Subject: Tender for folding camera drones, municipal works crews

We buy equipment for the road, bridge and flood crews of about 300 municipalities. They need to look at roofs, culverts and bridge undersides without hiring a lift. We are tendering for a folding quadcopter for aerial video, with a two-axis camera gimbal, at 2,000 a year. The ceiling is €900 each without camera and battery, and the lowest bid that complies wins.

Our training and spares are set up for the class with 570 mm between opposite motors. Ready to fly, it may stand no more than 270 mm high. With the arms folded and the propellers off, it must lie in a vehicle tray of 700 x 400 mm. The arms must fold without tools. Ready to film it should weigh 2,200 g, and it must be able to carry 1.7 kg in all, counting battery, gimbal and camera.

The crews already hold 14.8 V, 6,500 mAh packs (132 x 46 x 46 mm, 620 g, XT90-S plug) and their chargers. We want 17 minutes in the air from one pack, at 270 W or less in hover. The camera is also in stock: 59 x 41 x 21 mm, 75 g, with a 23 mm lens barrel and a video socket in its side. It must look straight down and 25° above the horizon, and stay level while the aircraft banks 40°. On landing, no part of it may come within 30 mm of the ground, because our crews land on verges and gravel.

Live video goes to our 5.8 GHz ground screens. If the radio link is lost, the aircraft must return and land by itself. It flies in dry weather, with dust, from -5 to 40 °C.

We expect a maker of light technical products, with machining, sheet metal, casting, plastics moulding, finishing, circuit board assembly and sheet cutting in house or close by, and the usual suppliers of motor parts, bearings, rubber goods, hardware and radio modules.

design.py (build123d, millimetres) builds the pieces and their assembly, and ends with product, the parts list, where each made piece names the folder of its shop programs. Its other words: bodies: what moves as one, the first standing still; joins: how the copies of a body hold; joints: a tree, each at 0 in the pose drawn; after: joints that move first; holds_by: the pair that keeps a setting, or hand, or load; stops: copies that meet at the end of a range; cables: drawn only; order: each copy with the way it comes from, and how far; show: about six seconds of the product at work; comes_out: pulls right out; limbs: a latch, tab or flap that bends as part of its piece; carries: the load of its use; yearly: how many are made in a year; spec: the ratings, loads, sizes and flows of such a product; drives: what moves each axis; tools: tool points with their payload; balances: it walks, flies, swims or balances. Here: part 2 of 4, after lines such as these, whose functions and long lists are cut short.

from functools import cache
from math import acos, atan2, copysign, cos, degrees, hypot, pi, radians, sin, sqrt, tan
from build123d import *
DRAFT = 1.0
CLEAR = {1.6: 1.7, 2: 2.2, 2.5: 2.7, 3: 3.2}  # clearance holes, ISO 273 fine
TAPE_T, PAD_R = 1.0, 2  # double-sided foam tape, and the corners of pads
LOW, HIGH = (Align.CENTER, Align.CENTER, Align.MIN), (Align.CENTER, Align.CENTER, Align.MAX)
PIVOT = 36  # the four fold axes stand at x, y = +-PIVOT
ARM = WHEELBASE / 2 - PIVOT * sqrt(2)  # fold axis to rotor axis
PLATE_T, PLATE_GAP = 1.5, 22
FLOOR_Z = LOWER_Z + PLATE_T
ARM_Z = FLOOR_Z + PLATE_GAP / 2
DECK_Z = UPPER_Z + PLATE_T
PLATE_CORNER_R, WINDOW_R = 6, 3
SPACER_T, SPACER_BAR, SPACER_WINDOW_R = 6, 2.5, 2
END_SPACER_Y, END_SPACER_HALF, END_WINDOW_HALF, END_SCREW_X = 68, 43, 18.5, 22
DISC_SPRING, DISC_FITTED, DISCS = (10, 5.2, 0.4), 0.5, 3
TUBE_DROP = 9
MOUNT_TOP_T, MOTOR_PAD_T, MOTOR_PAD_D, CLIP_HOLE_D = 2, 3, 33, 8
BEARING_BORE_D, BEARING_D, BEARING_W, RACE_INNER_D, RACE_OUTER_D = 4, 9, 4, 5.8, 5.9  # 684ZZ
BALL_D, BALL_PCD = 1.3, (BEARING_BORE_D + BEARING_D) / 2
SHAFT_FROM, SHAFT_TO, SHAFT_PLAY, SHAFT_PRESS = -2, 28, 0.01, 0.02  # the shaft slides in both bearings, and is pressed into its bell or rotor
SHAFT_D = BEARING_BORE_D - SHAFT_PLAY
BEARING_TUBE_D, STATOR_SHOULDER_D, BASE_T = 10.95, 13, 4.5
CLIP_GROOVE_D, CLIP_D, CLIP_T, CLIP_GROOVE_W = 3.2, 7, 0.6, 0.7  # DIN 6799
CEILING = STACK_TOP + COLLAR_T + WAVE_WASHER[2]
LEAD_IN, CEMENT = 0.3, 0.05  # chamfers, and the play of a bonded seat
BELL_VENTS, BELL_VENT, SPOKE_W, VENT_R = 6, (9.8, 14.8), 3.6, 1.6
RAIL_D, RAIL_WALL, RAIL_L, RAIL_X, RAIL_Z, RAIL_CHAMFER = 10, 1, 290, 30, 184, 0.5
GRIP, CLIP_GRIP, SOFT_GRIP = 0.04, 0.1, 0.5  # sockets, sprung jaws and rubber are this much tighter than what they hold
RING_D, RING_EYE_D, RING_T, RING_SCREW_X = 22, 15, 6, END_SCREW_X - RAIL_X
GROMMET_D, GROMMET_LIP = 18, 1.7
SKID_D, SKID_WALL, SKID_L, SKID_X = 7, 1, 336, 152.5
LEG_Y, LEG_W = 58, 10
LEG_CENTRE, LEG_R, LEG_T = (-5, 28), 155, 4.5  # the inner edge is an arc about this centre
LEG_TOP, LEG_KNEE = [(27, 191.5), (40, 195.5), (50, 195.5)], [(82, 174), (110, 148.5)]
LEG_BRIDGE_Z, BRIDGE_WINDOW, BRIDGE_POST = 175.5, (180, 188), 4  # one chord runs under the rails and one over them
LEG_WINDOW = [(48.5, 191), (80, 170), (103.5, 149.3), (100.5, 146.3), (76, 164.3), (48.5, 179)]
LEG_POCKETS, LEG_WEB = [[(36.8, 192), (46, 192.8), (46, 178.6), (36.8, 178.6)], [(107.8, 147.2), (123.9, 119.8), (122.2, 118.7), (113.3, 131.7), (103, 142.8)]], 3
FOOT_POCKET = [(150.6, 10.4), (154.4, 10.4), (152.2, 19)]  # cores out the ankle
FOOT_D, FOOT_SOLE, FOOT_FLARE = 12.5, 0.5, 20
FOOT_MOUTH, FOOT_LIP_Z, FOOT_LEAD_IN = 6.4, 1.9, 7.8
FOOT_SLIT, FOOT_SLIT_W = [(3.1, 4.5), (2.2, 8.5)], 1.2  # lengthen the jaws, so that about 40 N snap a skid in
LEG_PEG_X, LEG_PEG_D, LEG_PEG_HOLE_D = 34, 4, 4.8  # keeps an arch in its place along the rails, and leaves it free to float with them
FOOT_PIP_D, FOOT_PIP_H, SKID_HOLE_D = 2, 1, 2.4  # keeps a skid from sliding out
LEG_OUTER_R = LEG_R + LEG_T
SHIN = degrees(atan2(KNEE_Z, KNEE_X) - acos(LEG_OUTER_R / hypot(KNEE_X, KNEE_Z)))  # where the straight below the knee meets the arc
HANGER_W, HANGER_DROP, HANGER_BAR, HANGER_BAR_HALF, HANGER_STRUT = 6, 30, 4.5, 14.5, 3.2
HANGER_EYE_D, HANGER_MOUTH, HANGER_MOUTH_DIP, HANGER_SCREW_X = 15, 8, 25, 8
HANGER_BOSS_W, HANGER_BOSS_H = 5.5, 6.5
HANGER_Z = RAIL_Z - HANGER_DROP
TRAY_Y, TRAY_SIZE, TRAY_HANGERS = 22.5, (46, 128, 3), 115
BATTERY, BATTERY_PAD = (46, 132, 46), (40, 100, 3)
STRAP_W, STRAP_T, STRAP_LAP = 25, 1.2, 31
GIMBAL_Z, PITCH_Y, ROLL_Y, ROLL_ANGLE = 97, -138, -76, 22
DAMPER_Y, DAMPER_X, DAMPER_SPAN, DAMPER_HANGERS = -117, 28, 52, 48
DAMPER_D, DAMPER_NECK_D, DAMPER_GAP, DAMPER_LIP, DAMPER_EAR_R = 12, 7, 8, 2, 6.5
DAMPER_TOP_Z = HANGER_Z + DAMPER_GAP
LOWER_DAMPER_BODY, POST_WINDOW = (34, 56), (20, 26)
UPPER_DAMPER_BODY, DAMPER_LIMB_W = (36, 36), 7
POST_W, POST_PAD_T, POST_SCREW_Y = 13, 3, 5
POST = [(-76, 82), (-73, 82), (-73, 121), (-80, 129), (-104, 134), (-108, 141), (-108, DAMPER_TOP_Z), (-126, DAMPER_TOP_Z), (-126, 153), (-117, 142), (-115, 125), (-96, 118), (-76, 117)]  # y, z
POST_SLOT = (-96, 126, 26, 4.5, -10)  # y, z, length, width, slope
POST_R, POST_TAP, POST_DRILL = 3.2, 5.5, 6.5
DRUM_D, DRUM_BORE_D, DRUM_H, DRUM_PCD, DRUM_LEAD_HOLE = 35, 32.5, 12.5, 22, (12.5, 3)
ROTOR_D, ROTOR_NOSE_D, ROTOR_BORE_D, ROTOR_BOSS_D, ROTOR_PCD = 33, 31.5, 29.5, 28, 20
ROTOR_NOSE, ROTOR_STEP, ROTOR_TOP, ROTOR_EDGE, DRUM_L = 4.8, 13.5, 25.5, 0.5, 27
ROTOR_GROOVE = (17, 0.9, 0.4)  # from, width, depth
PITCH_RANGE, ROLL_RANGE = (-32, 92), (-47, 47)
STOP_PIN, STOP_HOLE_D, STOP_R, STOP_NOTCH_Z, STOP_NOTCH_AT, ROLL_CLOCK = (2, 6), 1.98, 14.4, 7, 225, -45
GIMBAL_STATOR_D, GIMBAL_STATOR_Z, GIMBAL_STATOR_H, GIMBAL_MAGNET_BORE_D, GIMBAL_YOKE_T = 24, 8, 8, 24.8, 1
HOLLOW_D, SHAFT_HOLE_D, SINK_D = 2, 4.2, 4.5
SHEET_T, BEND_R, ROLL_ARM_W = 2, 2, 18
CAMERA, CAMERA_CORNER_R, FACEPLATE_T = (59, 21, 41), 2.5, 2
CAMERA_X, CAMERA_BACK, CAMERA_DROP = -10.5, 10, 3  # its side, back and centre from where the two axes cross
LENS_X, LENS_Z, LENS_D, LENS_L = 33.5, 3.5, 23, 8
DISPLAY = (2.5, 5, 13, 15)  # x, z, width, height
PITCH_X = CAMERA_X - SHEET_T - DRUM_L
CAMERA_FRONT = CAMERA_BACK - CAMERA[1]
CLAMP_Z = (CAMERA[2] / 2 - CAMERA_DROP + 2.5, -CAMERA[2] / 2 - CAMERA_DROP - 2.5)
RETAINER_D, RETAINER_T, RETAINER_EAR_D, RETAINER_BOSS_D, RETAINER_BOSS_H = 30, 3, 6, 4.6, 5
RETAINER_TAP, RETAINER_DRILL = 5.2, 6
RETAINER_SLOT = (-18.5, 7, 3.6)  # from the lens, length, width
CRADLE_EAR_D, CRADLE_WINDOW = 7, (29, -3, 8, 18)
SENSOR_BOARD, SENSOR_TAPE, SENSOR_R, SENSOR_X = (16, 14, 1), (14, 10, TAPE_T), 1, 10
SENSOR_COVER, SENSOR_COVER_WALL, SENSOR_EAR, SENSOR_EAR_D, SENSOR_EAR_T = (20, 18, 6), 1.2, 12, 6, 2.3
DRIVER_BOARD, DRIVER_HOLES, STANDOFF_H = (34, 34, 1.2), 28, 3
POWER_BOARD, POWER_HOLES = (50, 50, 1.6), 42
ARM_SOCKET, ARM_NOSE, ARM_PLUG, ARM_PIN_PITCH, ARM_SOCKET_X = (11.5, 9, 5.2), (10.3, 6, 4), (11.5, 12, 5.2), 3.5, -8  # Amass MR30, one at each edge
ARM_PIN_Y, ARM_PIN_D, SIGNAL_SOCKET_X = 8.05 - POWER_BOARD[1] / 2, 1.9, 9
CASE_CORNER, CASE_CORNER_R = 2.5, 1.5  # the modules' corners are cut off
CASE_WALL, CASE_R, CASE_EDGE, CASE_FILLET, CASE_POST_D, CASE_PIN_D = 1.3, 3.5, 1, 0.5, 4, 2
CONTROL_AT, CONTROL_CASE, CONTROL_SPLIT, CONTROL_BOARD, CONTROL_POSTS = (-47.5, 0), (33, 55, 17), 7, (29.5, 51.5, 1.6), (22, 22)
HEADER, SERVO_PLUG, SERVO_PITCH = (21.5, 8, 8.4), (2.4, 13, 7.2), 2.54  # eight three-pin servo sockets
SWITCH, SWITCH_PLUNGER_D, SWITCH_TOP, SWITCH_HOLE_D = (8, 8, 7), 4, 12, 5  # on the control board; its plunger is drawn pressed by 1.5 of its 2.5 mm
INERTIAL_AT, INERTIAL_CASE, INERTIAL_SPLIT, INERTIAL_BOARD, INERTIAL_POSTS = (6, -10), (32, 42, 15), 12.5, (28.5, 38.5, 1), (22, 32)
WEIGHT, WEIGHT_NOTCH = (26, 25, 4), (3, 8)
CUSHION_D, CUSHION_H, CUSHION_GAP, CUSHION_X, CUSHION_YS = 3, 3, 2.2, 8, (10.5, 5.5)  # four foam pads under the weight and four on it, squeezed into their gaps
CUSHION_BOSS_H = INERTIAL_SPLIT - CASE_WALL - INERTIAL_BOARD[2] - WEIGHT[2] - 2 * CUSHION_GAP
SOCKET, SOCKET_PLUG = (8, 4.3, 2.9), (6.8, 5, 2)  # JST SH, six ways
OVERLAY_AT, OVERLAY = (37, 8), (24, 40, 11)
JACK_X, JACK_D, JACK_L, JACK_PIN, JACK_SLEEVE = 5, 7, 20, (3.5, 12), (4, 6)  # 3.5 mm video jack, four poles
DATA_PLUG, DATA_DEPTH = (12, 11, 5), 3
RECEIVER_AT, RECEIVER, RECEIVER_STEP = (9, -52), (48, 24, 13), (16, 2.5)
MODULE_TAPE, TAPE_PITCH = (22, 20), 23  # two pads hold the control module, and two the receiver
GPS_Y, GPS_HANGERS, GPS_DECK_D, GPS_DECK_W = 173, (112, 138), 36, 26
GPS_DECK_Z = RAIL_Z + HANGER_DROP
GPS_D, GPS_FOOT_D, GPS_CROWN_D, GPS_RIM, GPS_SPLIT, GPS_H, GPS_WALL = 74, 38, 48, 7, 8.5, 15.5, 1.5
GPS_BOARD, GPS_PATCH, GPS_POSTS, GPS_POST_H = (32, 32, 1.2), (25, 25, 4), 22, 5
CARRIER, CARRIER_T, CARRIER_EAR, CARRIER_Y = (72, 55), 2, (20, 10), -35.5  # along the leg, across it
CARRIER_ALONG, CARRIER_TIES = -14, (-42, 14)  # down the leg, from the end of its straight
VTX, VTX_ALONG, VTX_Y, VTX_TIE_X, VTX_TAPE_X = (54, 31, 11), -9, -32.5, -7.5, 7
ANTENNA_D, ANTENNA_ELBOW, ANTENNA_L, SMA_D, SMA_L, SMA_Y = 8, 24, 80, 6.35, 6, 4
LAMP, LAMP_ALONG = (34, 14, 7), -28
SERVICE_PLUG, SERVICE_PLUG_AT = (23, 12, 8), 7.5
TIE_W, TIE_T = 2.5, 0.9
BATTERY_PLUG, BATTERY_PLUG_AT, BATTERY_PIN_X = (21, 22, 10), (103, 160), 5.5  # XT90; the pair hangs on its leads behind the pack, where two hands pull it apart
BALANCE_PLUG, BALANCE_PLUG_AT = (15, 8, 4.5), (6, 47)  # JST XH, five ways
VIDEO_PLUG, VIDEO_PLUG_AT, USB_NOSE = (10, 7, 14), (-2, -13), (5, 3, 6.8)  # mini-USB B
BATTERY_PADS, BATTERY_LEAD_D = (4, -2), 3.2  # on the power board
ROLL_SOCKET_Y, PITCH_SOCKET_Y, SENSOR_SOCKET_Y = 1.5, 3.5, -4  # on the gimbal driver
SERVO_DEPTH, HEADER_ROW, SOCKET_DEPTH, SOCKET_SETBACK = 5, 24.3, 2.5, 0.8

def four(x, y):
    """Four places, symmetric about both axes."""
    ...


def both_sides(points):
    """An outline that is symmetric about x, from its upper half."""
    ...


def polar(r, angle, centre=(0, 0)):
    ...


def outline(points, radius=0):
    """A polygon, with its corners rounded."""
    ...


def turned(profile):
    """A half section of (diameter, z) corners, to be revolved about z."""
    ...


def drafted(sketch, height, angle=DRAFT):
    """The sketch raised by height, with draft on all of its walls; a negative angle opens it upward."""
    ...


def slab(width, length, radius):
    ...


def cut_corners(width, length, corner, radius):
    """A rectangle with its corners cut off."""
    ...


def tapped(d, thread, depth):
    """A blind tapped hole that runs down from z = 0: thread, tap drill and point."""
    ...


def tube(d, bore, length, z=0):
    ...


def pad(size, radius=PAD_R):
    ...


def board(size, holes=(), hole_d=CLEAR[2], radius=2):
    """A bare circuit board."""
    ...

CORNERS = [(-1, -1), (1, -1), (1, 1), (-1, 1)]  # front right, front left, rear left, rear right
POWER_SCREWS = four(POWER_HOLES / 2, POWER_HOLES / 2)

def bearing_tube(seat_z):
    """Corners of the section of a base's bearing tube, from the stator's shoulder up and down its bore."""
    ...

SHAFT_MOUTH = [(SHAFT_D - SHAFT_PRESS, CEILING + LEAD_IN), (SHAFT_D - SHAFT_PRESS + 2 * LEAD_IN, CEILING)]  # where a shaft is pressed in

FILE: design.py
def make_leg_arch():
    """One arch gives two legs. It lies flat, with y up in the aircraft and the floor at y = 0."""
    skid = (SKID_X, SKID_D / 2)
    on_arc = lambda radius, z: (LEG_CENTRE[0] + sqrt(radius**2 - (z - LEG_CENTRE[1]) ** 2), z)
    ankle_out, ankle_in, groin = on_arc(LEG_OUTER_R, FOOT_FLARE), on_arc(LEG_R, FOOT_FLARE), on_arc(LEG_R, LEG_BRIDGE_Z)
    with BuildPart() as arch:
        with BuildSketch(mode=Mode.PRIVATE) as half:
            with BuildLine():
                Polyline(groin, (0, LEG_BRIDGE_Z), (0, LEG_TOP[0][1]), *LEG_TOP)
                ThreePointArc(LEG_TOP[-1], *LEG_KNEE)
                Line(LEG_KNEE[1], polar(LEG_OUTER_R, SHIN, LEG_CENTRE))
                RadiusArc(polar(LEG_OUTER_R, SHIN, LEG_CENTRE), ankle_out, LEG_OUTER_R)
                RadiusArc(ankle_out, polar(FOOT_D / 2, 35, skid), -40)
                Line(polar(FOOT_D / 2, 35, skid), polar(FOOT_D / 2, 145, skid))
                RadiusArc(polar(FOOT_D / 2, 145, skid), ankle_in, -40)
                RadiusArc(ankle_in, groin, -LEG_R)
            make_face()
            with Locations(skid):
                Circle(FOOT_D / 2)
            with Locations((SKID_X, FOOT_SOLE)):
                Rectangle(2 * FOOT_D, FOOT_D, align=(Align.CENTER, Align.MAX), mode=Mode.SUBTRACT)
            with BuildLine():
                ThreePointArc(*LEG_WINDOW[:3])
                RadiusArc(LEG_WINDOW[2], LEG_WINDOW[3], 2.15)
                ThreePointArc(*LEG_WINDOW[3:])
                Line(LEG_WINDOW[5], LEG_WINDOW[0])
            make_face(mode=Mode.SUBTRACT)
            with Locations((BRIDGE_POST / 2, BRIDGE_WINDOW[0])):  # opens into the rail's seat, which so stays a sprung jaw
                RectangleRounded(RAIL_X - BRIDGE_POST / 2, BRIDGE_WINDOW[1] - BRIDGE_WINDOW[0], SPACER_WINDOW_R, align=Align.MIN, mode=Mode.SUBTRACT)
            for side in (-1, 1):
                SlotArc(Edge.make_line(*[(SKID_X + side * x, z) for x, z in FOOT_SLIT]), FOOT_SLIT_W, mode=Mode.SUBTRACT)
            mirror(about=Plane.YZ)
        add(drafted(half.sketch, LEG_W / 2))
        for pocket in (*LEG_POCKETS, FOOT_POCKET):
            for side in (-1, 1):
                with Locations((0, 0, LEG_WEB / 2)):
                    add(drafted(outline([(side * x, z) for x, z in pocket], 0.8), LEG_W / 2, -DRAFT), mode=Mode.SUBTRACT)
        mirror(about=Plane.XY)
        with BuildSketch():  # seats for rails and skids, and the feet's mouths
            with Locations((RAIL_X, RAIL_Z), (-RAIL_X, RAIL_Z)):
                Circle((RAIL_D - CLIP_GRIP) / 2)
            with Locations(skid, (-SKID_X, skid[1])):
                Circle((SKID_D - CLIP_GRIP) / 2)
                add(outline([(y, z - skid[1]) for z, y in both_sides([(FOOT_SOLE, FOOT_LEAD_IN / 2), (FOOT_LIP_Z, FOOT_MOUTH / 2), (skid[1], FOOT_MOUTH / 2)])]))
        extrude(amount=LEG_W, both=True, mode=Mode.SUBTRACT)
        with Locations(*[Pos(side * LEG_PEG_X, FLOOR_Z) * Rot(90, 0, 0) for side in (-1, 1)]):
            Cone(LEG_PEG_D / 2 - 0.2, LEG_PEG_D / 2, FLOOR_Z - LEG_TOP[0][1], align=LOW)
        with Locations(*[Pos(side * SKID_X, SKID_D - FOOT_PIP_H) * Rot(-90, 0, 0) for side in (-1, 1)]):
            Cone(FOOT_PIP_D / 2 - 0.2, FOOT_PIP_D / 2, FOOT_PIP_H + 0.5, align=LOW)
    return arch.part


def make_hanger(machined=True):
    """Grips both rails and carries a plate: battery tray, gimbal or, upside down, the satellite disc. It lies flat; y is up, from the rails."""
    bar_top = HANGER_BAR - HANGER_DROP
    eye = polar(HANGER_EYE_D / 2 - 1.3, 215, (RAIL_X, 0))
    with BuildPart() as hanger:
        with BuildSketch(mode=Mode.PRIVATE) as section:
            add(outline([(0, -HANGER_DROP), (HANGER_BAR_HALF, -HANGER_DROP), (eye[0] + HANGER_STRUT / 2, eye[1] - 1), (RAIL_X - 3, 0), (eye[0] - HANGER_STRUT / 2 + 0.3, eye[1] + 1.5),
                         (HANGER_BAR_HALF - HANGER_STRUT / 2, bar_top), (0, bar_top)]))
            with Locations((RAIL_X, 0)):
                Circle(HANGER_EYE_D / 2)
            with Locations((HANGER_SCREW_X, -HANGER_DROP)):
                RectangleRounded(HANGER_BOSS_W, HANGER_BOSS_H, 1, align=(Align.CENTER, Align.MIN))
            mirror(about=Plane.YZ)
        add(drafted(section.sketch, HANGER_W / 2, DRAFT / 2))
        mirror(about=Plane.XY)
        with BuildSketch():  # the hooks open outward and down, so that the load hangs on their closed side
            with Locations(Pos(RAIL_X, 0) * Rot(0, 0, -HANGER_MOUTH_DIP), Pos(-RAIL_X, 0) * Rot(0, 0, 180 + HANGER_MOUTH_DIP)):
                Circle((RAIL_D - CLIP_GRIP) / 2)
                Rectangle(HANGER_EYE_D, HANGER_MOUTH, align=(Align.MIN, Align.CENTER))
        extrude(amount=HANGER_W, both=True, mode=Mode.SUBTRACT)
        if machined:
            with Locations(Plane.XZ), Locations((HANGER_SCREW_X, 0), (-HANGER_SCREW_X, 0)):
                Hole(2.5 / 2)
    return hanger.part


def make_battery_tray():
    """The strap hangs the pack at the middle of its span, so it has no windows."""
    with BuildPart() as tray:
        add(pad(TRAY_SIZE, PLATE_CORNER_R))
        with Locations(*four(HANGER_SCREW_X, TRAY_HANGERS / 2)):
            Hole(CLEAR[2.5] / 2)
    return tray.part


def make_battery_pad():
    return pad(BATTERY_PAD, WINDOW_R)


# ---------------------------------------------------------------- gimbal

DAMPERS = four(DAMPER_X, DAMPER_SPAN / 2)
DRUM_SCREWS = [polar(DRUM_PCD / 2, 45 + 90 * k) for k in range(4)]
ROTOR_SCREWS = [(0, ROTOR_PCD / 2), (0, -ROTOR_PCD / 2)]
DRIVER_SCREWS = four(DRIVER_HOLES / 2, DRIVER_HOLES / 2)
STOP_SWING = (PITCH_RANGE[1] - PITCH_RANGE[0]) / 2
STOP_PINS = [polar(STOP_R, STOP_NOTCH_AT - ROLL_CLOCK + side * (STOP_SWING - ROLL_RANGE[1])) for side in (-1, 1)]
STOP_NOTCH = STOP_SWING + degrees(acos((STOP_R**2 + (ROTOR_BORE_D / 2) ** 2 - (STOP_PIN[0] / 2) ** 2) / (STOP_R * ROTOR_BORE_D)))  # half its angle, with the room that a pin takes


def damper_plate(body, limb_from):
    """A body with four limbs, each ending in an eye for a rubber ball."""
    with BuildSketch() as sketch:
        RectangleRounded(*body, WINDOW_R)
        for (x, y), (x0, y0) in zip(DAMPERS, four(*limb_from)):
            with Locations(((x + x0) / 2, (y + y0) / 2)):
                SlotCenterToCenter(hypot(x - x0, y - y0), DAMPER_LIMB_W, rotation=degrees(atan2(y - y0, x - x0)))
        with Locations(*DAMPERS):
            Circle(DAMPER_EAR_R)
        fillet([v for v in sketch.vertices() if hollow_corner(sketch.sketch, v)], VENT_R)
        with Locations(*DAMPERS):
            Circle(DAMPER_NECK_D / 2, mode=Mode.SUBTRACT)
    return sketch.sketch


def hollow_corner(sketch, vertex):
    """Whether a corner of an outline is an inside one, which a router leaves round."""
    face = sketch.face()
    return sum(face.is_inside((*polar(0.2, 22.5 * k + 3, (vertex.X, vertex.Y)), 0)) for k in range(16)) > 9


def make_lower_damper_plate():
    with BuildPart() as plate:
        extrude(damper_plate(LOWER_DAMPER_BODY, (DAMPER_X / 3, DAMPER_SPAN / 2 - 6)), amount=PLATE_T)
        extrude(slab(*POST_WINDOW, WINDOW_R), amount=PLATE_T, mode=Mode.SUBTRACT)
        with Locations(*four(HANGER_SCREW_X, DAMPER_HANGERS / 2)):
            Hole(CLEAR[2.5] / 2)
    return plate.part


def make_upper_damper_plate():
    with BuildPart() as plate:
        extrude(damper_plate(UPPER_DAMPER_BODY, (DAMPER_X / 2, 6)), amount=PLATE_T)
        with Locations((0, POST_SCREW_Y), (0, -POST_SCREW_Y)):
            Hole(CLEAR[2.5] / 2)
        with Locations(*DRIVER_SCREWS):
            Hole(CLEAR[2] / 2)
    return plate.part


def post_section():
    """The post from the side: x is the aircraft's y, y its height."""
    y, z, length, width, slope = POST_SLOT
    with BuildSketch() as section:
        add(outline(POST))
        fillet([v for v in section.vertices() if POST[0][1] < v.Y < DAMPER_TOP_Z], POST_R)
        with Locations((y, z)):
            SlotOverall(length, width, rotation=slope, mode=Mode.SUBTRACT)
    return section.sketch


def make_gimbal_post():
    """Hangs from the upper damper plate and carries the roll motor by its back."""
    with BuildPart() as post:
        extrude(post_section(), amount=POST_W)
        with Locations(*[Pos(DAMPER_Y + side * POST_SCREW_Y, DAMPER_TOP_Z, POST_W / 2) * Rot(-90, 0, 0) for side in (-1, 1)]):
            add(tapped(2.5, POST_TAP, POST_DRILL), mode=Mode.SUBTRACT)
        with Locations(Pos(ROLL_Y + POST_PAD_T, GIMBAL_Z, POST_W / 2) * Rot(0, 90, 0)):
            Hole(CLIP_HOLE_D / 2, 2 * POST_PAD_T)
            with Locations((0, DRUM_PCD / 2), (0, -DRUM_PCD / 2)):
                Hole(CLEAR[2] / 2, 2 * POST_PAD_T)
    return post.part


def make_gimbal_base():
    disc = DRUM_BORE_D - CEMENT
    with BuildPart() as base:
        revolve(turned([(disc, 0), (disc, BASE_T - LEAD_IN), (disc - 2 * LEAD_IN, BASE_T), *bearing_tube(GIMBAL_STATOR_Z)]), Axis.Z)
        with Locations(*DRUM_SCREWS):
            Hole(2 / 2)
        with Locations((0, DRUM_LEAD_HOLE[0])):
            Hole(DRUM_LEAD_HOLE[1] / 2)
        with Locations(*STOP_PINS):
            Hole(STOP_HOLE_D / 2)
    return base.part


def make_gimbal_shell():
    """The drum round a gimbal motor's fixed half; it laps over the rotor against dust."""
    with BuildPart() as shell:
        revolve(turned([(DRUM_BORE_D, 0), (DRUM_D, 0), (DRUM_D, DRUM_H - LEAD_IN), (DRUM_D - 2 * LEAD_IN, DRUM_H), (DRUM_BORE_D, DRUM_H)]), Axis.Z)
    return shell.part


def make_gimbal_rotor():
    start, width, depth = ROTOR_GROOVE
    with BuildPart() as rotor:
        revolve(turned([*SHAFT_MOUTH, (ROTOR_BORE_D, CEILING), (ROTOR_BORE_D, ROTOR_NOSE), (ROTOR_NOSE_D, ROTOR_NOSE), (ROTOR_NOSE_D, ROTOR_STEP), (ROTOR_D, ROTOR_STEP),
                        (ROTOR_D, ROTOR_TOP - ROTOR_EDGE), (ROTOR_D - 2 * ROTOR_EDGE, ROTOR_TOP), (ROTOR_BOSS_D, ROTOR_TOP), (ROTOR_BOSS_D, DRUM_L), (SHAFT_D - SHAFT_PRESS, DRUM_L)]), Axis.Z)
        add(tube(DRUM_D, ROTOR_D - 2 * depth, width, start), mode=Mode.SUBTRACT)
        extrude(outline([(0, 0), *[polar(ROTOR_D, STOP_NOTCH_AT + side * STOP_NOTCH) for side in (-1, 0, 1)]]), amount=STOP_NOTCH_Z, mode=Mode.SUBTRACT)
        with Locations(*ROTOR_SCREWS):
            Hole(2 / 2)
    return rotor.part


def bend_section(x, y):
    """The quarter ring of a square bend whose inside corner is at x, y, and whose legs run to +x and to -y."""
    with BuildSketch() as section:
        with Locations((x + BEND_R, y - BEND_R)):
            Circle(BEND_R + SHEET_T)
            Circle(BEND_R, mode=Mode.SUBTRACT)
            Rectangle(BEND_R + SHEET_T, BEND_R + SHEET_T, align=(Align.MAX, Align.MIN), mode=Mode.INTERSECT)
    return section.sketch


ROLL_ARM_Y = ROLL_Y - DRUM_L - SHEET_T - PITCH_Y  # the roll arm's front face, from where the two axes cross


def roll_arm_root():
    """The leg on the roll motor: x as in the aircraft, y up."""
    with BuildSketch() as leg:
        Circle(ROTOR_BOSS_D / 2)
        Rectangle(-PITCH_X - BEND_R, ROLL_ARM_W, align=(Align.MAX, Align.CENTER))
        Circle(SHAFT_HOLE_D / 2, mode=Mode.SUBTRACT)
    return leg.sketch


def roll_arm_end():
    """The leg on the pitch motor: x is the aircraft's y, y up."""
    with BuildSketch() as leg:
        Circle(DRUM_D / 2)
        Rectangle(ROLL_ARM_Y - BEND_R, ROLL_ARM_W, align=(Align.MIN, Align.CENTER))
        Circle(CLIP_HOLE_D / 2, mode=Mode.SUBTRACT)
        with Locations(*DRUM_SCREWS):
            Circle(CLEAR[2] / 2, mode=Mode.SUBTRACT)
        with Locations((0, DRUM_LEAD_HOLE[0])):
            Circle(DRUM_LEAD_HOLE[1] / 2, mode=Mode.SUBTRACT)
    return leg.sketch


def make_roll_arm():
    """Its origin is where the roll and pitch axes cross."""
    with BuildPart() as arm:
        extrude(Plane.XZ.offset(-ROLL_ARM_Y) * roll_arm_root(), amount=-SHEET_T)
        extrude(Plane.YZ.offset(PITCH_X) * roll_arm_end(), amount=-SHEET_T)
        extrude(bend_section(PITCH_X, ROLL_ARM_Y), amount=ROLL_ARM_W / 2, both=True)
        with Locations(Plane.XZ.offset(-ROLL_ARM_Y)), Locations(*ROTOR_SCREWS):
            CounterSinkHole(CLEAR[2] / 2, SINK_D / 2, SHEET_T, 90)
    return arm.part


SENSOR_SCREWS = [(SENSOR_X, SENSOR_EAR), (SENSOR_X, -SENSOR_EAR)]


def cradle_side():
    """The leg on the pitch motor: x is the aircraft's y, y up."""
    with BuildSketch() as leg:
        Circle(ROTOR_D / 2)
        Rectangle(ROTOR_D, ROTOR_D, align=(Align.MIN, Align.CENTER))
        with Locations((CAMERA_BACK - BEND_R, 0)):
            Rectangle(ROTOR_D, 2 * ROTOR_D, align=(Align.MIN, Align.CENTER), mode=Mode.SUBTRACT)
        Circle(SHAFT_HOLE_D / 2, mode=Mode.SUBTRACT)
    return leg.sketch


def cradle_back():
    """The leg behind the camera: x as in the aircraft, y up."""
    x, z, width, height = CRADLE_WINDOW
    ear, half = CRADLE_EAR_D / 2, ROTOR_D / 2
    with BuildSketch() as leg:
        add(outline([(CAMERA_X + BEND_R, -half), (SENSOR_X + 6, -half), (LENS_X - ear, CLAMP_Z[1] - ear), (LENS_X + ear, CLAMP_Z[1] - ear), (LENS_X + ear + 1, 0),
                     (LENS_X + ear, CLAMP_Z[0] + ear), (LENS_X - ear, CLAMP_Z[0] + ear), (LENS_X - 3 * ear, half), (CAMERA_X + BEND_R, half)]))
        fillet([v for v in leg.vertices() if v.X > SENSOR_X], ear - 0.5)
        with Locations((x, z)):
            RectangleRounded(width, height, WINDOW_R, mode=Mode.SUBTRACT)
        with Locations(*[(LENS_X, z) for z in CLAMP_Z]):
            Circle(CLEAR[2] / 2, mode=Mode.SUBTRACT)
    return leg.sketch


def make_cradle():
    """Its origin is where the roll and pitch axes cross."""
    with BuildPart() as cradle:
        extrude(Plane.XZ.offset(-CAMERA_BACK) * cradle_back(), amount=-SHEET_T)
        extrude(Plane.YZ.offset(CAMERA_X) * cradle_side(), amount=-SHEET_T)
        extrude(bend_section(CAMERA_X, CAMERA_BACK), amount=ROTOR_D / 2, both=True)
        with Locations(Plane.YZ.offset(CAMERA_X)), Locations(*ROTOR_SCREWS):
            CounterSinkHole(CLEAR[2] / 2, SINK_D / 2, SHEET_T, 90)
        with Locations(Plane.XZ.offset(-CAMERA_BACK)), Locations(*SENSOR_SCREWS):
            Hole(1.6 / 2, SHEET_T)
    return cradle.part


RETAINER_EARS = [(0, z - LENS_Z) for z in CLAMP_Z]


def make_retainer(machined=True):
    """Lies on the camera's face, round the lens; its bosses reach back along -z for the two clamp screws."""
    ear, tail = RETAINER_EAR_D / 2, RETAINER_EARS[1][1]
    spread = degrees(acos((RETAINER_D / 2 - ear) / -tail))  # where the tail's sides touch the ring
    with BuildPart() as retainer:
        with BuildSketch(mode=Mode.PRIVATE) as face:
            Circle(RETAINER_D / 2)
            add(outline([polar(RETAINER_D / 2, spread - 90), polar(RETAINER_D / 2, 270 - spread), polar(ear, 270 - spread, (0, tail)), polar(ear, spread - 90, (0, tail))]))
            with Locations((0, tail)):
                Circle(ear)
            with Locations((0, RETAINER_EARS[0][1] - ear)):
                SlotCenterToCenter(2 * ear, RETAINER_EAR_D, rotation=90)
            Circle(LENS_D / 2 + 0.15, mode=Mode.SUBTRACT)
            with Locations((0, RETAINER_SLOT[0])):
                SlotOverall(*RETAINER_SLOT[1:], rotation=90, mode=Mode.SUBTRACT)
        add(drafted(face.sketch, RETAINER_T, 3 * DRAFT))
        with Locations(*RETAINER_EARS):
            Cone(RETAINER_BOSS_D / 2 - 0.1, RETAINER_BOSS_D / 2, RETAINER_BOSS_H, align=HIGH)
        if machined:
            with Locations(*[Pos(x, y, -RETAINER_BOSS_H) * Rot(180, 0, 0) for x, y in RETAINER_EARS]):
                add(tapped(2, RETAINER_TAP, RETAINER_DRILL), mode=Mode.SUBTRACT)
    return retainer.part


def cup_room(plan, depth):
    """The room in a moulded cup that is open at z = 0."""
    with BuildPart() as room:
        add(drafted(plan, depth))
        fillet(room.faces().sort_by(Axis.Z)[-1].edges(), CASE_FILLET)
    return room.part


def make_sensor_cover():
    (width, length, height), wall = SENSOR_COVER, SENSOR_COVER_WALL
    with BuildPart() as cover:
        add(drafted(slab(width, length, CASE_R), height))
        chamfer(cover.faces().sort_by(Axis.Z)[-1].edges(), 0.6)
        with BuildSketch(mode=Mode.PRIVATE) as ears:
            SlotCenterToCenter(2 * SENSOR_EAR, SENSOR_EAR_D, rotation=90)
        add(drafted(ears.sketch, SENSOR_EAR_T))
        add(cup_room(slab(width - 2 * wall, length - 2 * wall, CASE_R - wall), height - wall), mode=Mode.SUBTRACT)
        with Locations((-width / 2, 0)):  # way out for the lead
            add(drafted(slab(5, 4, 0.5), 4, 3 * DRAFT), mode=Mode.SUBTRACT)
        with Locations((0, SENSOR_EAR), (0, -SENSOR_EAR)):
            Hole(CLEAR[1.6] / 2)
    return cover.part


def make_sensor_board():
    return board(SENSOR_BOARD, radius=SENSOR_R)


def make_sensor_tape():
    return pad(SENSOR_TAPE, SENSOR_R)


def make_driver_board():
    return board(DRIVER_BOARD, DRIVER_SCREWS)


# ---------------------------------------------------------------- electronics

def make_power_board():
    with BuildPart() as power:
        add(board(POWER_BOARD, POWER_SCREWS))
        with PolarLocations(0, 4), Locations((ARM_SOCKET_X, ARM_PIN_Y)), GridLocations(ARM_PIN_PITCH, 0, 3, 1):
            Hole(ARM_PIN_D / 2)
        with Locations((0, BATTERY_PADS[1])), GridLocations(2 * BATTERY_PADS[0], 0, 2, 1):
            Hole(BATTERY_LEAD_D / 2)
    return power.part


def case_plan(size, inset=0):
    """A module's outline, or that of the room inside its wall."""
    return cut_corners(size[0] - 2 * inset, size[1] - 2 * inset, CASE_CORNER - inset * (2 - sqrt(2)), CASE_CORNER_R - inset / 2)


def case_half(size, depth):
    """A cup that is open at z = 0, the seam, with its edge broken."""
    with BuildPart() as cup:
        add(drafted(case_plan(size), depth))
        chamfer(cup.faces().sort_by(Axis.Z)[-1].edges(), min(CASE_EDGE, depth / 4))
        add(cup_room(case_plan(size, CASE_WALL), depth - CASE_WALL), mode=Mode.SUBTRACT)
    return cup.part


def case_base(size, seam, posts, board_t, mouths=()):
    """The lower half of a module's case, seam at z = 0 and bottom up. Four pinned posts carry the board."""
    with BuildPart() as base:
        add(case_half(size, seam))
        with Locations(*[(x, y, board_t) for x, y in four(posts[0] / 2, posts[1] / 2)]):
            Cone(CASE_POST_D / 2 - 0.15, CASE_POST_D / 2, seam - board_t - 1, align=LOW)
            Cone(CASE_PIN_D / 2 - 0.05, CASE_PIN_D / 2, board_t + 0.8, align=HIGH)
        for y, width, height in mouths:
            with Locations((0, y)):
                add(drafted(slab(width, 2 * CASE_WALL + 1, 0.3), height), mode=Mode.SUBTRACT)
    return base.part


def case_lid(size, seam, posts, mouths=()):
    """The upper half, seam at z = 0. Its four bosses take the pins and press the board down."""
    with BuildPart() as lid:
        add(case_half(size, size[2] - seam))
        with Locations(*four(posts[0] / 2, posts[1] / 2)):
            Cone(CASE_POST_D / 2, CASE_POST_D / 2 + 0.15, size[2] - seam - 1, align=LOW)
            Cone(CASE_PIN_D / 2 + 0.1, CASE_PIN_D / 2, size[2] - seam - CASE_WALL - 0.1, align=LOW, mode=Mode.SUBTRACT)
        for y, width, height in mouths:
            with Locations((0, y)):
                add(drafted(slab(width, 2 * CASE_WALL + 1, 0.3), height), mode=Mode.SUBTRACT)
    return lid.part


CONTROL_MOUTHS = [(side * CONTROL_CASE[1] / 2, HEADER[0] + 0.6, HEADER[2] + 0.1) for side in (-1, 1)]
INERTIAL_MOUTHS = [(INERTIAL_CASE[1] / 2, SOCKET[0] + 1, INERTIAL_BOARD[2] + SOCKET[2] + 0.3)]


def make_control_base():
    return case_base(CONTROL_CASE, CONTROL_SPLIT, CONTROL_POSTS, CONTROL_BOARD[2])


def make_control_lid():
    """The canopy switch's plunger stands out through its top."""
    with BuildPart() as lid:
        add(case_lid(CONTROL_CASE, CONTROL_SPLIT, CONTROL_POSTS, CONTROL_MOUTHS))
        Hole(SWITCH_HOLE_D / 2)
    return lid.part


def make_control_board():
    return board(CONTROL_BOARD, four(CONTROL_POSTS[0] / 2, CONTROL_POSTS[1] / 2))


def make_inertial_base():
    """Four low bosses carry the lower cushions, and leave the sensor board room to swing."""
    with BuildPart() as base:
        add(case_base(INERTIAL_CASE, INERTIAL_SPLIT, INERTIAL_POSTS, INERTIAL_BOARD[2], INERTIAL_MOUTHS))
        with Locations(*[(x, y, INERTIAL_SPLIT - CASE_WALL) for x, y in four(CUSHION_X, CUSHION_YS[0])]):
            Cone(CUSHION_D / 2, CUSHION_D / 2 + 0.1, CUSHION_BOSS_H, align=HIGH)
    return base.part


def make_inertial_lid():
    return case_lid(INERTIAL_CASE, INERTIAL_SPLIT, INERTIAL_POSTS)

def make_inertial_board():
    return board(INERTIAL_BOARD, four(INERTIAL_POSTS[0] / 2, INERTIAL_POSTS[1] / 2))


def make_sensor_weight():
    """Its 21 g, on eight pads of soft foam that give 0.45 N/mm together, bring the sensor's resonance to 23 Hz.
    The rotors turn at 90 Hz in hover, where 7% of their shake gets through, and at 60 Hz on half that thrust, where 17% does."""
    with BuildPart() as weight:
        with BuildSketch() as plan:
            Rectangle(*WEIGHT[:2])
            with GridLocations(WEIGHT[0] - WEIGHT_NOTCH[0], 0, 2, 1):  # the sensor's leads rise through one
                Rectangle(*WEIGHT_NOTCH, mode=Mode.SUBTRACT)
            fillet(plan.vertices(), SENSOR_R)
        extrude(amount=WEIGHT[2])
    return weight.part


def make_sensor_cushion():
    with BuildPart() as cushion:
        Cylinder(CUSHION_D / 2, CUSHION_H, align=LOW)
    return cushion.part


def make_module_tape():
    return pad((*MODULE_TAPE, TAPE_T))


def make_satellite_deck():
    """Its origin is under the middle of the disc."""
    near, far = (y - GPS_Y for y in GPS_HANGERS)
    with BuildPart() as deck:
        with BuildSketch() as plan:
            Circle(GPS_DECK_D / 2)
            with Locations((0, (near - HANGER_W) / 2)):
                RectangleRounded(GPS_DECK_W, HANGER_W - near, WINDOW_R)
            fillet([v for v in plan.vertices() if hollow_corner(plan.sketch, v)], WINDOW_R)
            with Locations((0, (near + far) / 2)):
                RectangleRounded(GPS_DECK_W / 2, far - near - 2 * HANGER_W, WINDOW_R, mode=Mode.SUBTRACT)
            with Locations(*[(side * HANGER_SCREW_X, y) for side in (-1, 1) for y in (near, far)]):
                Circle(CLEAR[2.5] / 2, mode=Mode.SUBTRACT)
        extrude(amount=PLATE_T)
    return deck.part


def satellite_base_room():
    with BuildPart() as room:
        revolve(turned([(0, GPS_WALL), (GPS_FOOT_D - 0.6, GPS_WALL), (GPS_D - 2 * GPS_WALL - 0.6, GPS_RIM + 1), (GPS_D - 2 * GPS_WALL - 0.4, GPS_SPLIT), (0, GPS_SPLIT)]), Axis.Z)
    return room.part


def make_satellite_base():
    with BuildPart() as base:
        revolve(turned([(0, 0), (GPS_FOOT_D, 0), (GPS_D - 0.4, GPS_RIM), (GPS_D, GPS_SPLIT), (0, GPS_SPLIT)]), Axis.Z)
        add(satellite_base_room(), mode=Mode.SUBTRACT)
        with Locations(*[(x, y, 1) for x, y in four(GPS_POSTS / 2, GPS_POSTS / 2)]):
            Cone(1.5, 1.3, GPS_POST_H - 1, align=LOW)
        with Locations((0, -GPS_D / 2)):  # way out for the lead
            add(drafted(slab(3, 18, 1), GPS_SPLIT + 1, -DRAFT), mode=Mode.SUBTRACT)
    return base.part


def make_satellite_dome():
    """Seam at z = 0; a lip below it centres the dome in the base."""
    height, inside = GPS_H - GPS_SPLIT, GPS_D - 2 * GPS_WALL - 0.6
    with BuildPart() as lid:
        with BuildSketch(Plane.XZ):
            with BuildLine():
                Polyline((0, height), (0, height - GPS_WALL), (GPS_CROWN_D / 2 - 0.4, height - GPS_WALL - 0.5))
                RadiusArc((GPS_CROWN_D / 2 - 0.4, height - GPS_WALL - 0.5), (inside / 2 - 1.2, 0.6), 45)
                Polyline((inside / 2 - 1.2, 0.6), (inside / 2 - 1.1, -0.4), (inside / 2 - 0.1, -0.4), (inside / 2, 0), (GPS_D / 2, 0), (GPS_D / 2 - 0.2, 1.2))
                RadiusArc((GPS_D / 2 - 0.2, 1.2), (GPS_CROWN_D / 2, height - 0.5), -45)
                Line((GPS_CROWN_D / 2, height - 0.5), (0, height))
            make_face()
        revolve(axis=Axis.Z)
    return lid.part


def make_transmitter_carrier():
    """Tied to the front left leg; x runs down the leg."""
    (length, width), (ear_l, ear_w) = CARRIER, CARRIER_EAR
    tie_y = -LEG_Y + LEG_W / 2 + TIE_T / 2 - CARRIER_Y
    with BuildPart() as carrier:
        with BuildSketch() as plan:
            Rectangle(length - 2 * ear_w, width - ear_w)
            with GridLocations(length - ear_l, width - ear_w - 2, 2, 2):
                Rectangle(ear_l, ear_w + 2)
            fillet(plan.vertices(), VENT_R + 0.4)
            with Locations(*[(x - CARRIER_ALONG, side * tie_y) for x in CARRIER_TIES for side in (-1, 1)]):
                SlotOverall(3 * TIE_W, 2.2, mode=Mode.SUBTRACT)
            with Locations((VTX_ALONG + VTX_TIE_X - CARRIER_ALONG, VTX_Y - CARRIER_Y)), GridLocations(0, VTX[1] + TIE_T, 1, 2):
                SlotOverall(3 * TIE_W, 2.2, mode=Mode.SUBTRACT)
        extrude(amount=CARRIER_T)
    return carrier.part


# ---------------------------------------------------------------- bought parts

def screw(d, length, head):
    """ISO 4762 cap, ISO 7380 button, ISO 7045 pan, or ISO 10642 countersunk."""
    shank = [(0, -length), (0.76 * d, -length), (d, 0.12 * d - length)]
    head_d, top, crown = {"cap": (1.5 * d + 0.75, d, 0.92), "button": (1.9 * d, 0.55 * d, 0.42), "pan": (2 * d, 0.8 * d, 0.6), "sunk": (2.24 * d, 0, 1)}[head]
    rim = {"cap": [(head_d, 0.9 * top)], "button": [(head_d, 0.15 * top), (0.8 * head_d, 0.65 * top)], "pan": [(head_d, 0.45 * top)], "sunk": []}[head]
    with BuildPart() as part:
        neck = [(d, -0.62 * d)] if head == "sunk" else [(d, 0), (head_d, 0)]
        revolve(turned([*shank, *neck, *rim, (crown * head_d, top), (0, top)]), Axis.Z)
        with BuildSketch(Plane.XY.offset(top)):
            if head == "pan":
                Rectangle(d, d / 4)
                Rectangle(d / 4, d)
            else:
                RegularPolygon(d * (0.4 if head == "cap" else 0.31), 6, major_radius=False)
        extrude(amount=-0.4 * d, mode=Mode.SUBTRACT)
    return part.part


def nut(d, flats, height, crown=(), blind=0):
    """A hexagon nut; crown is the section of its locking collar or cap."""
    with BuildPart() as part:
        with BuildSketch():
            RegularPolygon(flats / 2, 6, major_radius=False)
        extrude(amount=height)
        revolve(turned([(0, 0), (flats, 0), (1.16 * flats, 0.06 * flats), (1.16 * flats, height - 0.06 * flats), (flats, height), (0, height)]), Axis.Z, mode=Mode.INTERSECT)
        if crown:
            revolve(turned([(0, height), *crown, (0, crown[-1][1])]), Axis.Z)
        if blind:
            with Locations((0, 0, crown[-1][1])):
                Sphere(crown[-1][0] / 2)
        Cylinder(d / 2, blind or 3 * height, align=LOW, mode=Mode.SUBTRACT)
    return part.part


def make_inner_ring():
    """Of a deep-groove ball bearing: the balls in its raceway hold it both ways along the shaft."""
    with BuildPart() as ring:
        add(tube(RACE_INNER_D, BEARING_BORE_D, BEARING_W))
        with Locations((0, 0, BEARING_W / 2)):
            Torus(BALL_PCD / 2, (BALL_D + RACE_OUTER_D - RACE_INNER_D) / 2, mode=Mode.SUBTRACT)
    return ring.part


def make_outer_ring():
    """One solid with its shields and its row of balls"""
    with BuildPart() as ring:
        add(tube(BEARING_D, RACE_OUTER_D, BEARING_W))
        with Locations((0, 0, BEARING_W / 2)):
            Torus(BALL_PCD / 2, BALL_D / 2)
    return ring.part


def make_e_clip():
    with BuildPart() as clip:
        add(tube(CLIP_D, CLIP_GROOVE_D, CLIP_T))
        Box(CLIP_D, 2.7, CLIP_T, align=(Align.MIN, Align.CENTER, Align.MIN), mode=Mode.SUBTRACT)
    return clip.part


def make_disc_spring():
    """As fitted; its outer rim stands on z = 0."""
    d, bore, thickness = DISC_SPRING
    with BuildPart() as disc:
        revolve(turned([(d, 0), (d, thickness), (bore, DISC_FITTED), (bore, DISC_FITTED - thickness)]), Axis.Z)
    return disc.part


def make_stop_pin():
    with BuildPart() as pin:
        Cylinder(STOP_PIN[0] / 2, STOP_PIN[1], align=LOW)
        chamfer(pin.edges().filter_by(GeomType.CIRCLE), 0.2)
    return pin.part


def make_grommet():
    half = RING_T / 2
    with BuildPart() as grommet:
        side = [(RING_EYE_D, half), (GROMMET_D, half), (GROMMET_D, half + GROMMET_LIP - 0.7), (GROMMET_D - 2, half + GROMMET_LIP), (RAIL_D + SOFT_GRIP, half + GROMMET_LIP),
                (RAIL_D - SOFT_GRIP, half + GROMMET_LIP - SOFT_GRIP)]
        revolve(turned(side + [(d, -z) for d, z in side[::-1]]), Axis.Z)
    return grommet.part


def make_damper_ball():
    """A hollow silicone ball with a flanged neck at each end; z = 0 is its middle."""
    half = DAMPER_GAP / 2
    with BuildPart() as ball:
        Sphere(DAMPER_D / 2)
        Box(DAMPER_D, DAMPER_D, DAMPER_GAP, mode=Mode.INTERSECT)
        revolve(turned([(0, half), (DAMPER_NECK_D, half), (DAMPER_NECK_D, half + PLATE_T), (DAMPER_D - 1, half + PLATE_T), (DAMPER_D - 1, half + PLATE_T + 1), (DAMPER_D - 3, half + PLATE_T + DAMPER_LIP), (0, half + PLATE_T + DAMPER_LIP)]), Axis.Z)
        mirror(about=Plane.XY)
        Sphere(half, mode=Mode.SUBTRACT)
        Hole(2)
    return ball.part


def block(size, radius, edge=0):
    """A cased unit: a rounded block that stands on z = 0."""
    with BuildPart() as part:
        add(pad(size, radius))
        if edge:
            fillet(part.edges().group_by(Axis.Z)[-1], edge)
    return part.part


def make_battery():
    with BuildPart() as pack:
        Box(*BATTERY, align=LOW)
        fillet(pack.edges(), 2.5)
    return pack.part


def loop(width, height, thickness, breadth, radius, head=False):
    """A strap or cable tie, closed round a width x height; it is breadth wide along z."""
    with BuildPart() as band:
        with BuildSketch():
            RectangleRounded(width + 2 * thickness, height + 2 * thickness, radius + thickness)
            RectangleRounded(width, height, radius, mode=Mode.SUBTRACT)
        extrude(amount=breadth / 2, both=True)
        if head:
            with Locations((-width / 2, 0)):
                Box(3.5, 4, breadth + 1.5, align=(Align.MAX, Align.CENTER, Align.CENTER))
    return band.part


def make_battery_strap(height):
    """Its hook end laps up the pack's left side."""
    with BuildPart() as strap:
        add(loop(BATTERY[0], height, STRAP_T, STRAP_W, 0.1))
        with Locations((BATTERY[0] / 2 + STRAP_T, -height / 2)):
            Box(STRAP_T, STRAP_LAP, STRAP_W, align=(Align.MIN, Align.MIN, Align.CENTER))
    return strap.part


CAMERA_FACE = Plane.XZ.offset(-CAMERA_FRONT)
CAMERA_MIDDLE = (CAMERA_X + CAMERA[0] / 2, -CAMERA_DROP)


def make_camera_body():
    """The action camera's parts, all but the lens, stand in the cradle's coordinates."""
    with BuildPart() as body:
        with BuildSketch(CAMERA_FACE.offset(-FACEPLATE_T)), Locations(CAMERA_MIDDLE):
            RectangleRounded(CAMERA[0], CAMERA[2], CAMERA_CORNER_R)
        extrude(amount=FACEPLATE_T - CAMERA[1])
        fillet(body.edges().group_by(Axis.Y)[-1], BEND_R + 0.1)
        with Locations((CAMERA_X + CAMERA[0], *VIDEO_PLUG_AT)):
            Box(USB_NOSE[0], USB_NOSE[1] - GRIP, USB_NOSE[2], align=(Align.MAX, Align.CENTER, Align.CENTER), mode=Mode.SUBTRACT)
        with Locations((CAMERA_X + 12, 0, CAMERA[2] / 2 - CAMERA_DROP)):  # shutter button
            Cylinder(6, 0.6, align=LOW)
            Cylinder(2.8, 0.9, align=LOW)
    return body.part


def make_camera_faceplate():
    x, z, width, height = DISPLAY
    with BuildPart() as face:
        with BuildSketch(CAMERA_FACE):
            with Locations(CAMERA_MIDDLE):
                RectangleRounded(CAMERA[0], CAMERA[2], CAMERA_CORNER_R)
            with Locations((x, z)):
                RectangleRounded(width, height, 1, mode=Mode.SUBTRACT)
        extrude(amount=-FACEPLATE_T)
        with BuildSketch(CAMERA_FACE):  # mode button and two lamps
            with Locations((x - 0.5, -13)):
                Circle(5.8)
            with Locations((x + 9.5, -10.3), (x + 9.5, -16.3)):
                Circle(2.2)
        extrude(amount=0.6)
    return face.part


def make_camera_display():
    x, z, width, height = DISPLAY
    with BuildPart() as display:
        with BuildSketch(CAMERA_FACE.offset(-FACEPLATE_T)), Locations((x, z)):
            RectangleRounded(width, height, 1)
        extrude(amount=FACEPLATE_T - 0.4)
    return display.part


def make_camera_lens():
    with BuildPart() as lens:
        revolve(turned([(0, 0), (LENS_D, 0), (LENS_D, LENS_L - 1), (LENS_D - 2, LENS_L), (17, LENS_L), (16, LENS_L - 1.2), (13.5, LENS_L - 1.2), (13, LENS_L - 2), (0, LENS_L - 2)]), Axis.Z)
        with Locations((0, 0, LENS_L - 10.5)):
            Sphere(10.5, arc_size1=50, align=None)
    return lens.part


def socket(size, plug, depth, ways=1):
    """A plug socket on a board, with its mouth at y = 0 facing -y."""
    with BuildPart() as shroud:
        Box(*size, align=(Align.CENTER, Align.MIN, Align.MIN))
        with Locations((0, 0, size[2] / 2)), GridLocations(SERVO_PITCH, 0, ways, 1):
            Box(plug[0], depth, plug[2] - GRIP, align=(Align.CENTER, Align.MIN, Align.CENTER), mode=Mode.SUBTRACT)
    return shroud.part


def plug(size):
    """A keyed plug; its nose is at y = 0 and its lead leaves toward -y."""
    with BuildPart() as housing:
        Box(*size, align=(Align.CENTER, Align.MAX, Align.CENTER))
        chamfer(housing.edges().filter_by(Axis.Y).group_by(Axis.Z)[-1], 0.4)
    return housing.part


def make_double_plug():
    """Takes two neighbouring ways of a servo header."""
    with BuildPart() as housing:
        with GridLocations(SERVO_PITCH, 0, 2, 1):
            add(plug(SERVO_PLUG))
        with Locations((0, -SERVO_PLUG[1])):
            Box(SERVO_PITCH, SERVO_PLUG[1] - SERVO_DEPTH - 0.5, SERVO_PLUG[2], align=(Align.CENTER, Align.MIN, Align.CENTER))
    return housing.part


def make_arm_socket():
    """Stands on the power board; its keyed nose reaches over the board's edge at y = 0."""
    with BuildPart() as housing:
        Box(*ARM_SOCKET, align=(Align.CENTER, Align.MIN, Align.MIN))
        with Locations((0, 0, ARM_SOCKET[2] / 2)):
            add(plug(ARM_NOSE))
    return housing.part


def make_canopy_switch():
    """A push switch, as the canopy holds it down."""
    with BuildPart() as switch:
        add(pad(SWITCH, 0.5))
        Cylinder(SWITCH_PLUNGER_D / 2, SWITCH_TOP, align=LOW)
    return switch.part


def make_receiver():
    """Its case steps up over the servo pins."""
    (length, width, height), (pins, step) = RECEIVER, RECEIVER_STEP
    with BuildPart() as unit:
        add(block((length, width, height - step), 2, 1.5))
        with Locations(((pins - length) / 2, 0)):
            add(block((pins, width, height), 2, 0.8))
    return unit.part


JACK_MOUTH = Pos(JACK_X, -OVERLAY[1] / 2, OVERLAY[2] / 2) * Rot(90, 0, 0)
DATA_NOSE = Pos(0, OVERLAY[1] / 2 - DATA_DEPTH, OVERLAY[2] / 2) * Rot(0, 0, 180)


def make_overlay():
    """The video jack goes in at its front, the control module's lead at its rear."""
    with BuildPart() as unit:
        add(block(OVERLAY, 2, 1))
        with Locations(JACK_MOUTH):
            Cylinder((JACK_PIN[0] - GRIP) / 2, JACK_PIN[1], align=HIGH, mode=Mode.SUBTRACT)
        with Locations(DATA_NOSE):
            Box(*DATA_PLUG[:2], DATA_PLUG[2] - GRIP, align=(Align.CENTER, Align.MAX, Align.CENTER), mode=Mode.SUBTRACT)
    return unit.part


def make_jack_plug():
    (pin_d, pin), (sleeve_d, sleeve) = JACK_PIN, JACK_SLEEVE
    with BuildPart() as jack:
        revolve(turned([(0, -pin), (pin_d - 1.5, -pin), (pin_d, 1 - pin), (pin_d, 0), (JACK_D, 0), (JACK_D, JACK_L - 1), (JACK_D - 1.5, JACK_L), (sleeve_d, JACK_L),
                        (sleeve_d - 0.5, JACK_L + sleeve), (0, JACK_L + sleeve)]), Axis.Z)
    return jack.part


def make_video_plug():
    with BuildPart() as housing:
        Box(*VIDEO_PLUG, align=(Align.MIN, Align.CENTER, Align.CENTER))
        fillet(housing.edges(), 1.5)
        Box(*USB_NOSE, align=(Align.MAX, Align.CENTER, Align.CENTER))
        with Locations((VIDEO_PLUG[0] * 0.6, 0, VIDEO_PLUG[2] / 2)):
            Cone(2.2, 1.6, 3, align=LOW)
    return housing.part


def make_satellite_receiver():
    with BuildPart() as module:
        add(pad(GPS_BOARD))
        with Locations((0, 0, GPS_BOARD[2])):
            add(pad(GPS_PATCH))
        Box(16, 12, 2.4, align=HIGH)
    return module.part


def make_transmitter():
    """x runs down the leg: plug end first, screened radio section, SMA socket last."""
    length, width, height = VTX
    with BuildPart() as unit:
        add(pad((length, width, height - 4), 1))
        with Locations((7, 0)):
            add(block((length - 14, width - 1, height), 1, 0.6))
        with Locations((4 - length / 2, 4, 0)):
            Box(8, 14, height - 1, align=LOW)
        with Locations((9 - length / 2, -11)):  # the regulator's capacitor and coil
            Cylinder(3, height - 1, align=LOW)
        with Locations((3 - length / 2, -8)):
            Box(4, 4, height - 2, align=LOW)
        with Locations((length / 2, SMA_Y, height / 2)):
            Cylinder(SMA_D / 2, 2 * SMA_L, rotation=(0, 90, 0))
    return unit.part


def make_antenna():
    """A hinged rod antenna: its sleeve runs along x from the SMA socket, its rod along y."""
    with BuildPart() as antenna:
        with Locations(Plane.YZ):
            Cylinder(ANTENNA_D / 2 + 0.3, ANTENNA_ELBOW + SMA_L - 2, align=LOW)
            Cylinder(SMA_D / 2, SMA_L - 2, align=LOW, mode=Mode.SUBTRACT)
        with Locations(Pos(ANTENNA_ELBOW + SMA_L - 2, 0) * Rot(-90, 0, 0)):
            Sphere(ANTENNA_D / 2 + 0.5)
            Cone(ANTENNA_D / 2, ANTENNA_D / 2 - 0.8, ANTENNA_L, align=LOW)
            with Locations((0, 0, ANTENNA_L)):
                Sphere(ANTENNA_D / 2 - 0.7)
    return antenna.part


# ---------------------------------------------------------------- places

UPRIGHT, FLIP, OVER = Rot(90, 0, 0), Rot(180, 0, 0), Rot(0, 180, 0)
ARM_NAMES = ["front right", "front left", "rear left", "rear right"]
BLADE_ANGLES = [20, -39, 35, -41]
ARMS = [Pos(x * PIVOT, y * PIVOT, ARM_Z) * Rot(0, 0, degrees(atan2(y, x))) for x, y in CORNERS]
MOUNTS = [arm * Pos(ARM, 0, TUBE_DROP) for arm in ARMS]
ROTORS = [Pos(mount.position) * Rot(0, 0, angle) for mount, angle in zip(MOUNTS, BLADE_ANGLES)]
PIVOTS = [Pos(x * PIVOT, y * PIVOT) for x, y in CORNERS]
RINGS = [Pos(x, y, RAIL_Z) * UPRIGHT for x, y in four(RAIL_X, END_SPACER_Y)]
HANGER_YS = [TRAY_Y - TRAY_HANGERS / 2, TRAY_Y + TRAY_HANGERS / 2, DAMPER_Y - DAMPER_HANGERS / 2, DAMPER_Y + DAMPER_HANGERS / 2]
HANGERS = [Pos(0, y, RAIL_Z) * UPRIGHT for y in HANGER_YS] + [Pos(0, y, RAIL_Z) * Rot(-90, 0, 0) for y in GPS_HANGERS]

ROLLED = Pos(0, PITCH_Y, GIMBAL_Z) * Rot(0, ROLL_ANGLE, 0)
ROLL_MOTOR = Pos(0, ROLL_Y, GIMBAL_Z) * UPRIGHT * Rot(0, 0, ROLL_CLOCK)
PITCH_MOTOR = ROLLED * Plane.YZ.offset(PITCH_X).location
DRUMS = [ROLL_MOTOR, PITCH_MOTOR]
DRUM_ROTORS = [ROLLED * Pos(0, ROLL_Y - PITCH_Y) * UPRIGHT, PITCH_MOTOR]
STATORS, SPINDLES = MOUNTS + DRUMS, ROTORS + DRUM_ROTORS
LENS = ROLLED * Pos(LENS_X, CAMERA_FRONT, LENS_Z) * UPRIGHT
CRADLE_BACK = ROLLED * Pos(SENSOR_X, CAMERA_BACK + SHEET_T) * Rot(-90, 0, 0)

POWER = Pos(0, 0, FLOOR_Z + STANDOFF_H)
DRIVER = Pos(0, DAMPER_Y, DAMPER_TOP_Z + PLATE_T + STANDOFF_H)
BOARD_POSTS = [(POWER * Pos(x, y), POWER_BOARD[2]) for x, y in POWER_SCREWS] + [(DRIVER * Pos(x, y), DRIVER_BOARD[2]) for x, y in DRIVER_SCREWS]
MODULE_Z = DECK_Z + TAPE_T
CONTROL = Pos(*CONTROL_AT, MODULE_Z + CONTROL_SPLIT)
INERTIAL = Pos(*INERTIAL_AT, MODULE_Z + INERTIAL_SPLIT)
CUSHIONED = Pos(*INERTIAL_AT, MODULE_Z + CASE_WALL + CUSHION_BOSS_H + CUSHION_GAP)
OVERLAID = Pos(*OVERLAY_AT, MODULE_Z)
DECK_TAPES = [*[(CONTROL_AT[0], side * TAPE_PITCH / 2) for side in (-1, 1)], INERTIAL_AT, OVERLAY_AT, *[(RECEIVER_AT[0] + side * TAPE_PITCH / 2, RECEIVER_AT[1]) for side in (-1, 1)]]
SATELLITE = Pos(0, GPS_Y, GPS_DECK_Z + PLATE_T + TAPE_T)
HEADERS = [CONTROL * Rot(0, 0, turn) * Pos(0, -CONTROL_CASE[1] / 2) for turn in (0, 180)]
SERVO_WAYS = [*[(0, way) for way in range(2, 8)], (1, 0), (1, 1), (1, 2), (1, 7)]  # header, way: six radio channels; attitude, overlay, lamp, supply
DOUBLE_WAYS = [(0, 0.5), (1, 3.5), (1, 5.5)]  # USB, satellite disc, motors
SERVO_PLUGS, DOUBLE_PLUGS = ([HEADERS[header] * Pos((way - 3.5) * SERVO_PITCH, SERVO_DEPTH, HEADER[2] / 2) for header, way in ways] for ways in (SERVO_WAYS, DOUBLE_WAYS))


def on_edge(place, size, turn, along=0):
    """A socket's place at a board's edge, facing out."""
    return place * Pos(0, 0, size[2]) * Rot(0, 0, turn) * Pos(along, SOCKET_SETBACK - (size[0] if turn % 180 else size[1]) / 2)


INERTIAL_FACE = INERTIAL * OVER  # this board hangs parts down
SOCKETS = [on_edge(POWER, POWER_BOARD, 0, SIGNAL_SOCKET_X), on_edge(POWER, POWER_BOARD, 90, SIGNAL_SOCKET_X), on_edge(DRIVER, DRIVER_BOARD, 180), on_edge(INERTIAL_FACE, INERTIAL_BOARD, 180)]
HARNESS = on_edge(POWER, POWER_BOARD, 180, SIGNAL_SOCKET_X)
PHASE_SOCKETS = [on_edge(DRIVER, DRIVER_BOARD, 90, ROLL_SOCKET_Y), on_edge(DRIVER, DRIVER_BOARD, 270, -PITCH_SOCKET_Y)]
SENSOR_PORT = on_edge(DRIVER, DRIVER_BOARD, 270, -SENSOR_SOCKET_Y)
*PLUGS, HARNESS_END, ROLL_END, PITCH_END, SENSOR_END = [place * Pos(0, SOCKET_DEPTH, SOCKET[2] / 2) for place in (*SOCKETS, HARNESS, *PHASE_SOCKETS, SENSOR_PORT)]
ARM_EDGES = [POWER * Rot(0, 0, 90 * (k - 1)) * Pos(0, 0, POWER_BOARD[2]) for k in range(4)]  # arm k is fed from the edge at -y, and turns about +x, -y
ARM_SOCKETS = [edge * Pos(ARM_SOCKET_X, -POWER_BOARD[1] / 2) for edge in ARM_EDGES]
BATTERY_PLUGS = Pos(0, *BATTERY_PLUG_AT) * Rot(-90, 0, 0)
BALANCE = Pos(*BALANCE_PLUG_AT, HANGER_Z + BALANCE_PLUG[2] / 2) * Rot(0, 0, 90)


def on_leg(side, y, angle=SHIN):
    """A frame on a leg's outer edge: z points out of it, x down along it."""
    x, z = polar(LEG_OUTER_R, angle, LEG_CENTRE)
    return Pos(0, y) * Rot(0, 0, 90 - 90 * side) * Pos(x, 0, z) * Rot(0, 90 - angle, 0)


def on_strut(side, share):
    """The same on the strut over a front leg's window."""
    strut = Edge.make_three_point_arc(LEG_TOP[-1], *LEG_KNEE)
    at, to = strut @ share, strut % share
    return Pos(0, -LEG_Y) * Rot(0, 0, 90 - 90 * side) * Pos(at.X, 0, at.Y) * Rot(0, degrees(atan2(-to.Y, to.X)), 0)


def leg_depth(along):
    """How deep a leg is, this far down from the end of its straight."""
    return LEG_OUTER_R - sqrt(LEG_R**2 - (abs(along) + TIE_W / 2) ** 2)


TRANSMITTER = on_leg(1, VTX_Y) * Pos(VTX_ALONG, 0, CARRIER_T + TAPE_T)
STATUS_LAMP = on_leg(1, LEG_Y) * Pos(LAMP_ALONG, 0)
SERVICE = on_leg(-1, -LEG_Y, SERVICE_PLUG_AT)
ACROSS = Rot(0, 90, 0) * Rot(0, 0, 180)  # a tie's plane stands across the leg, with its head inside
SERVICE_LEAD_D = 1.8
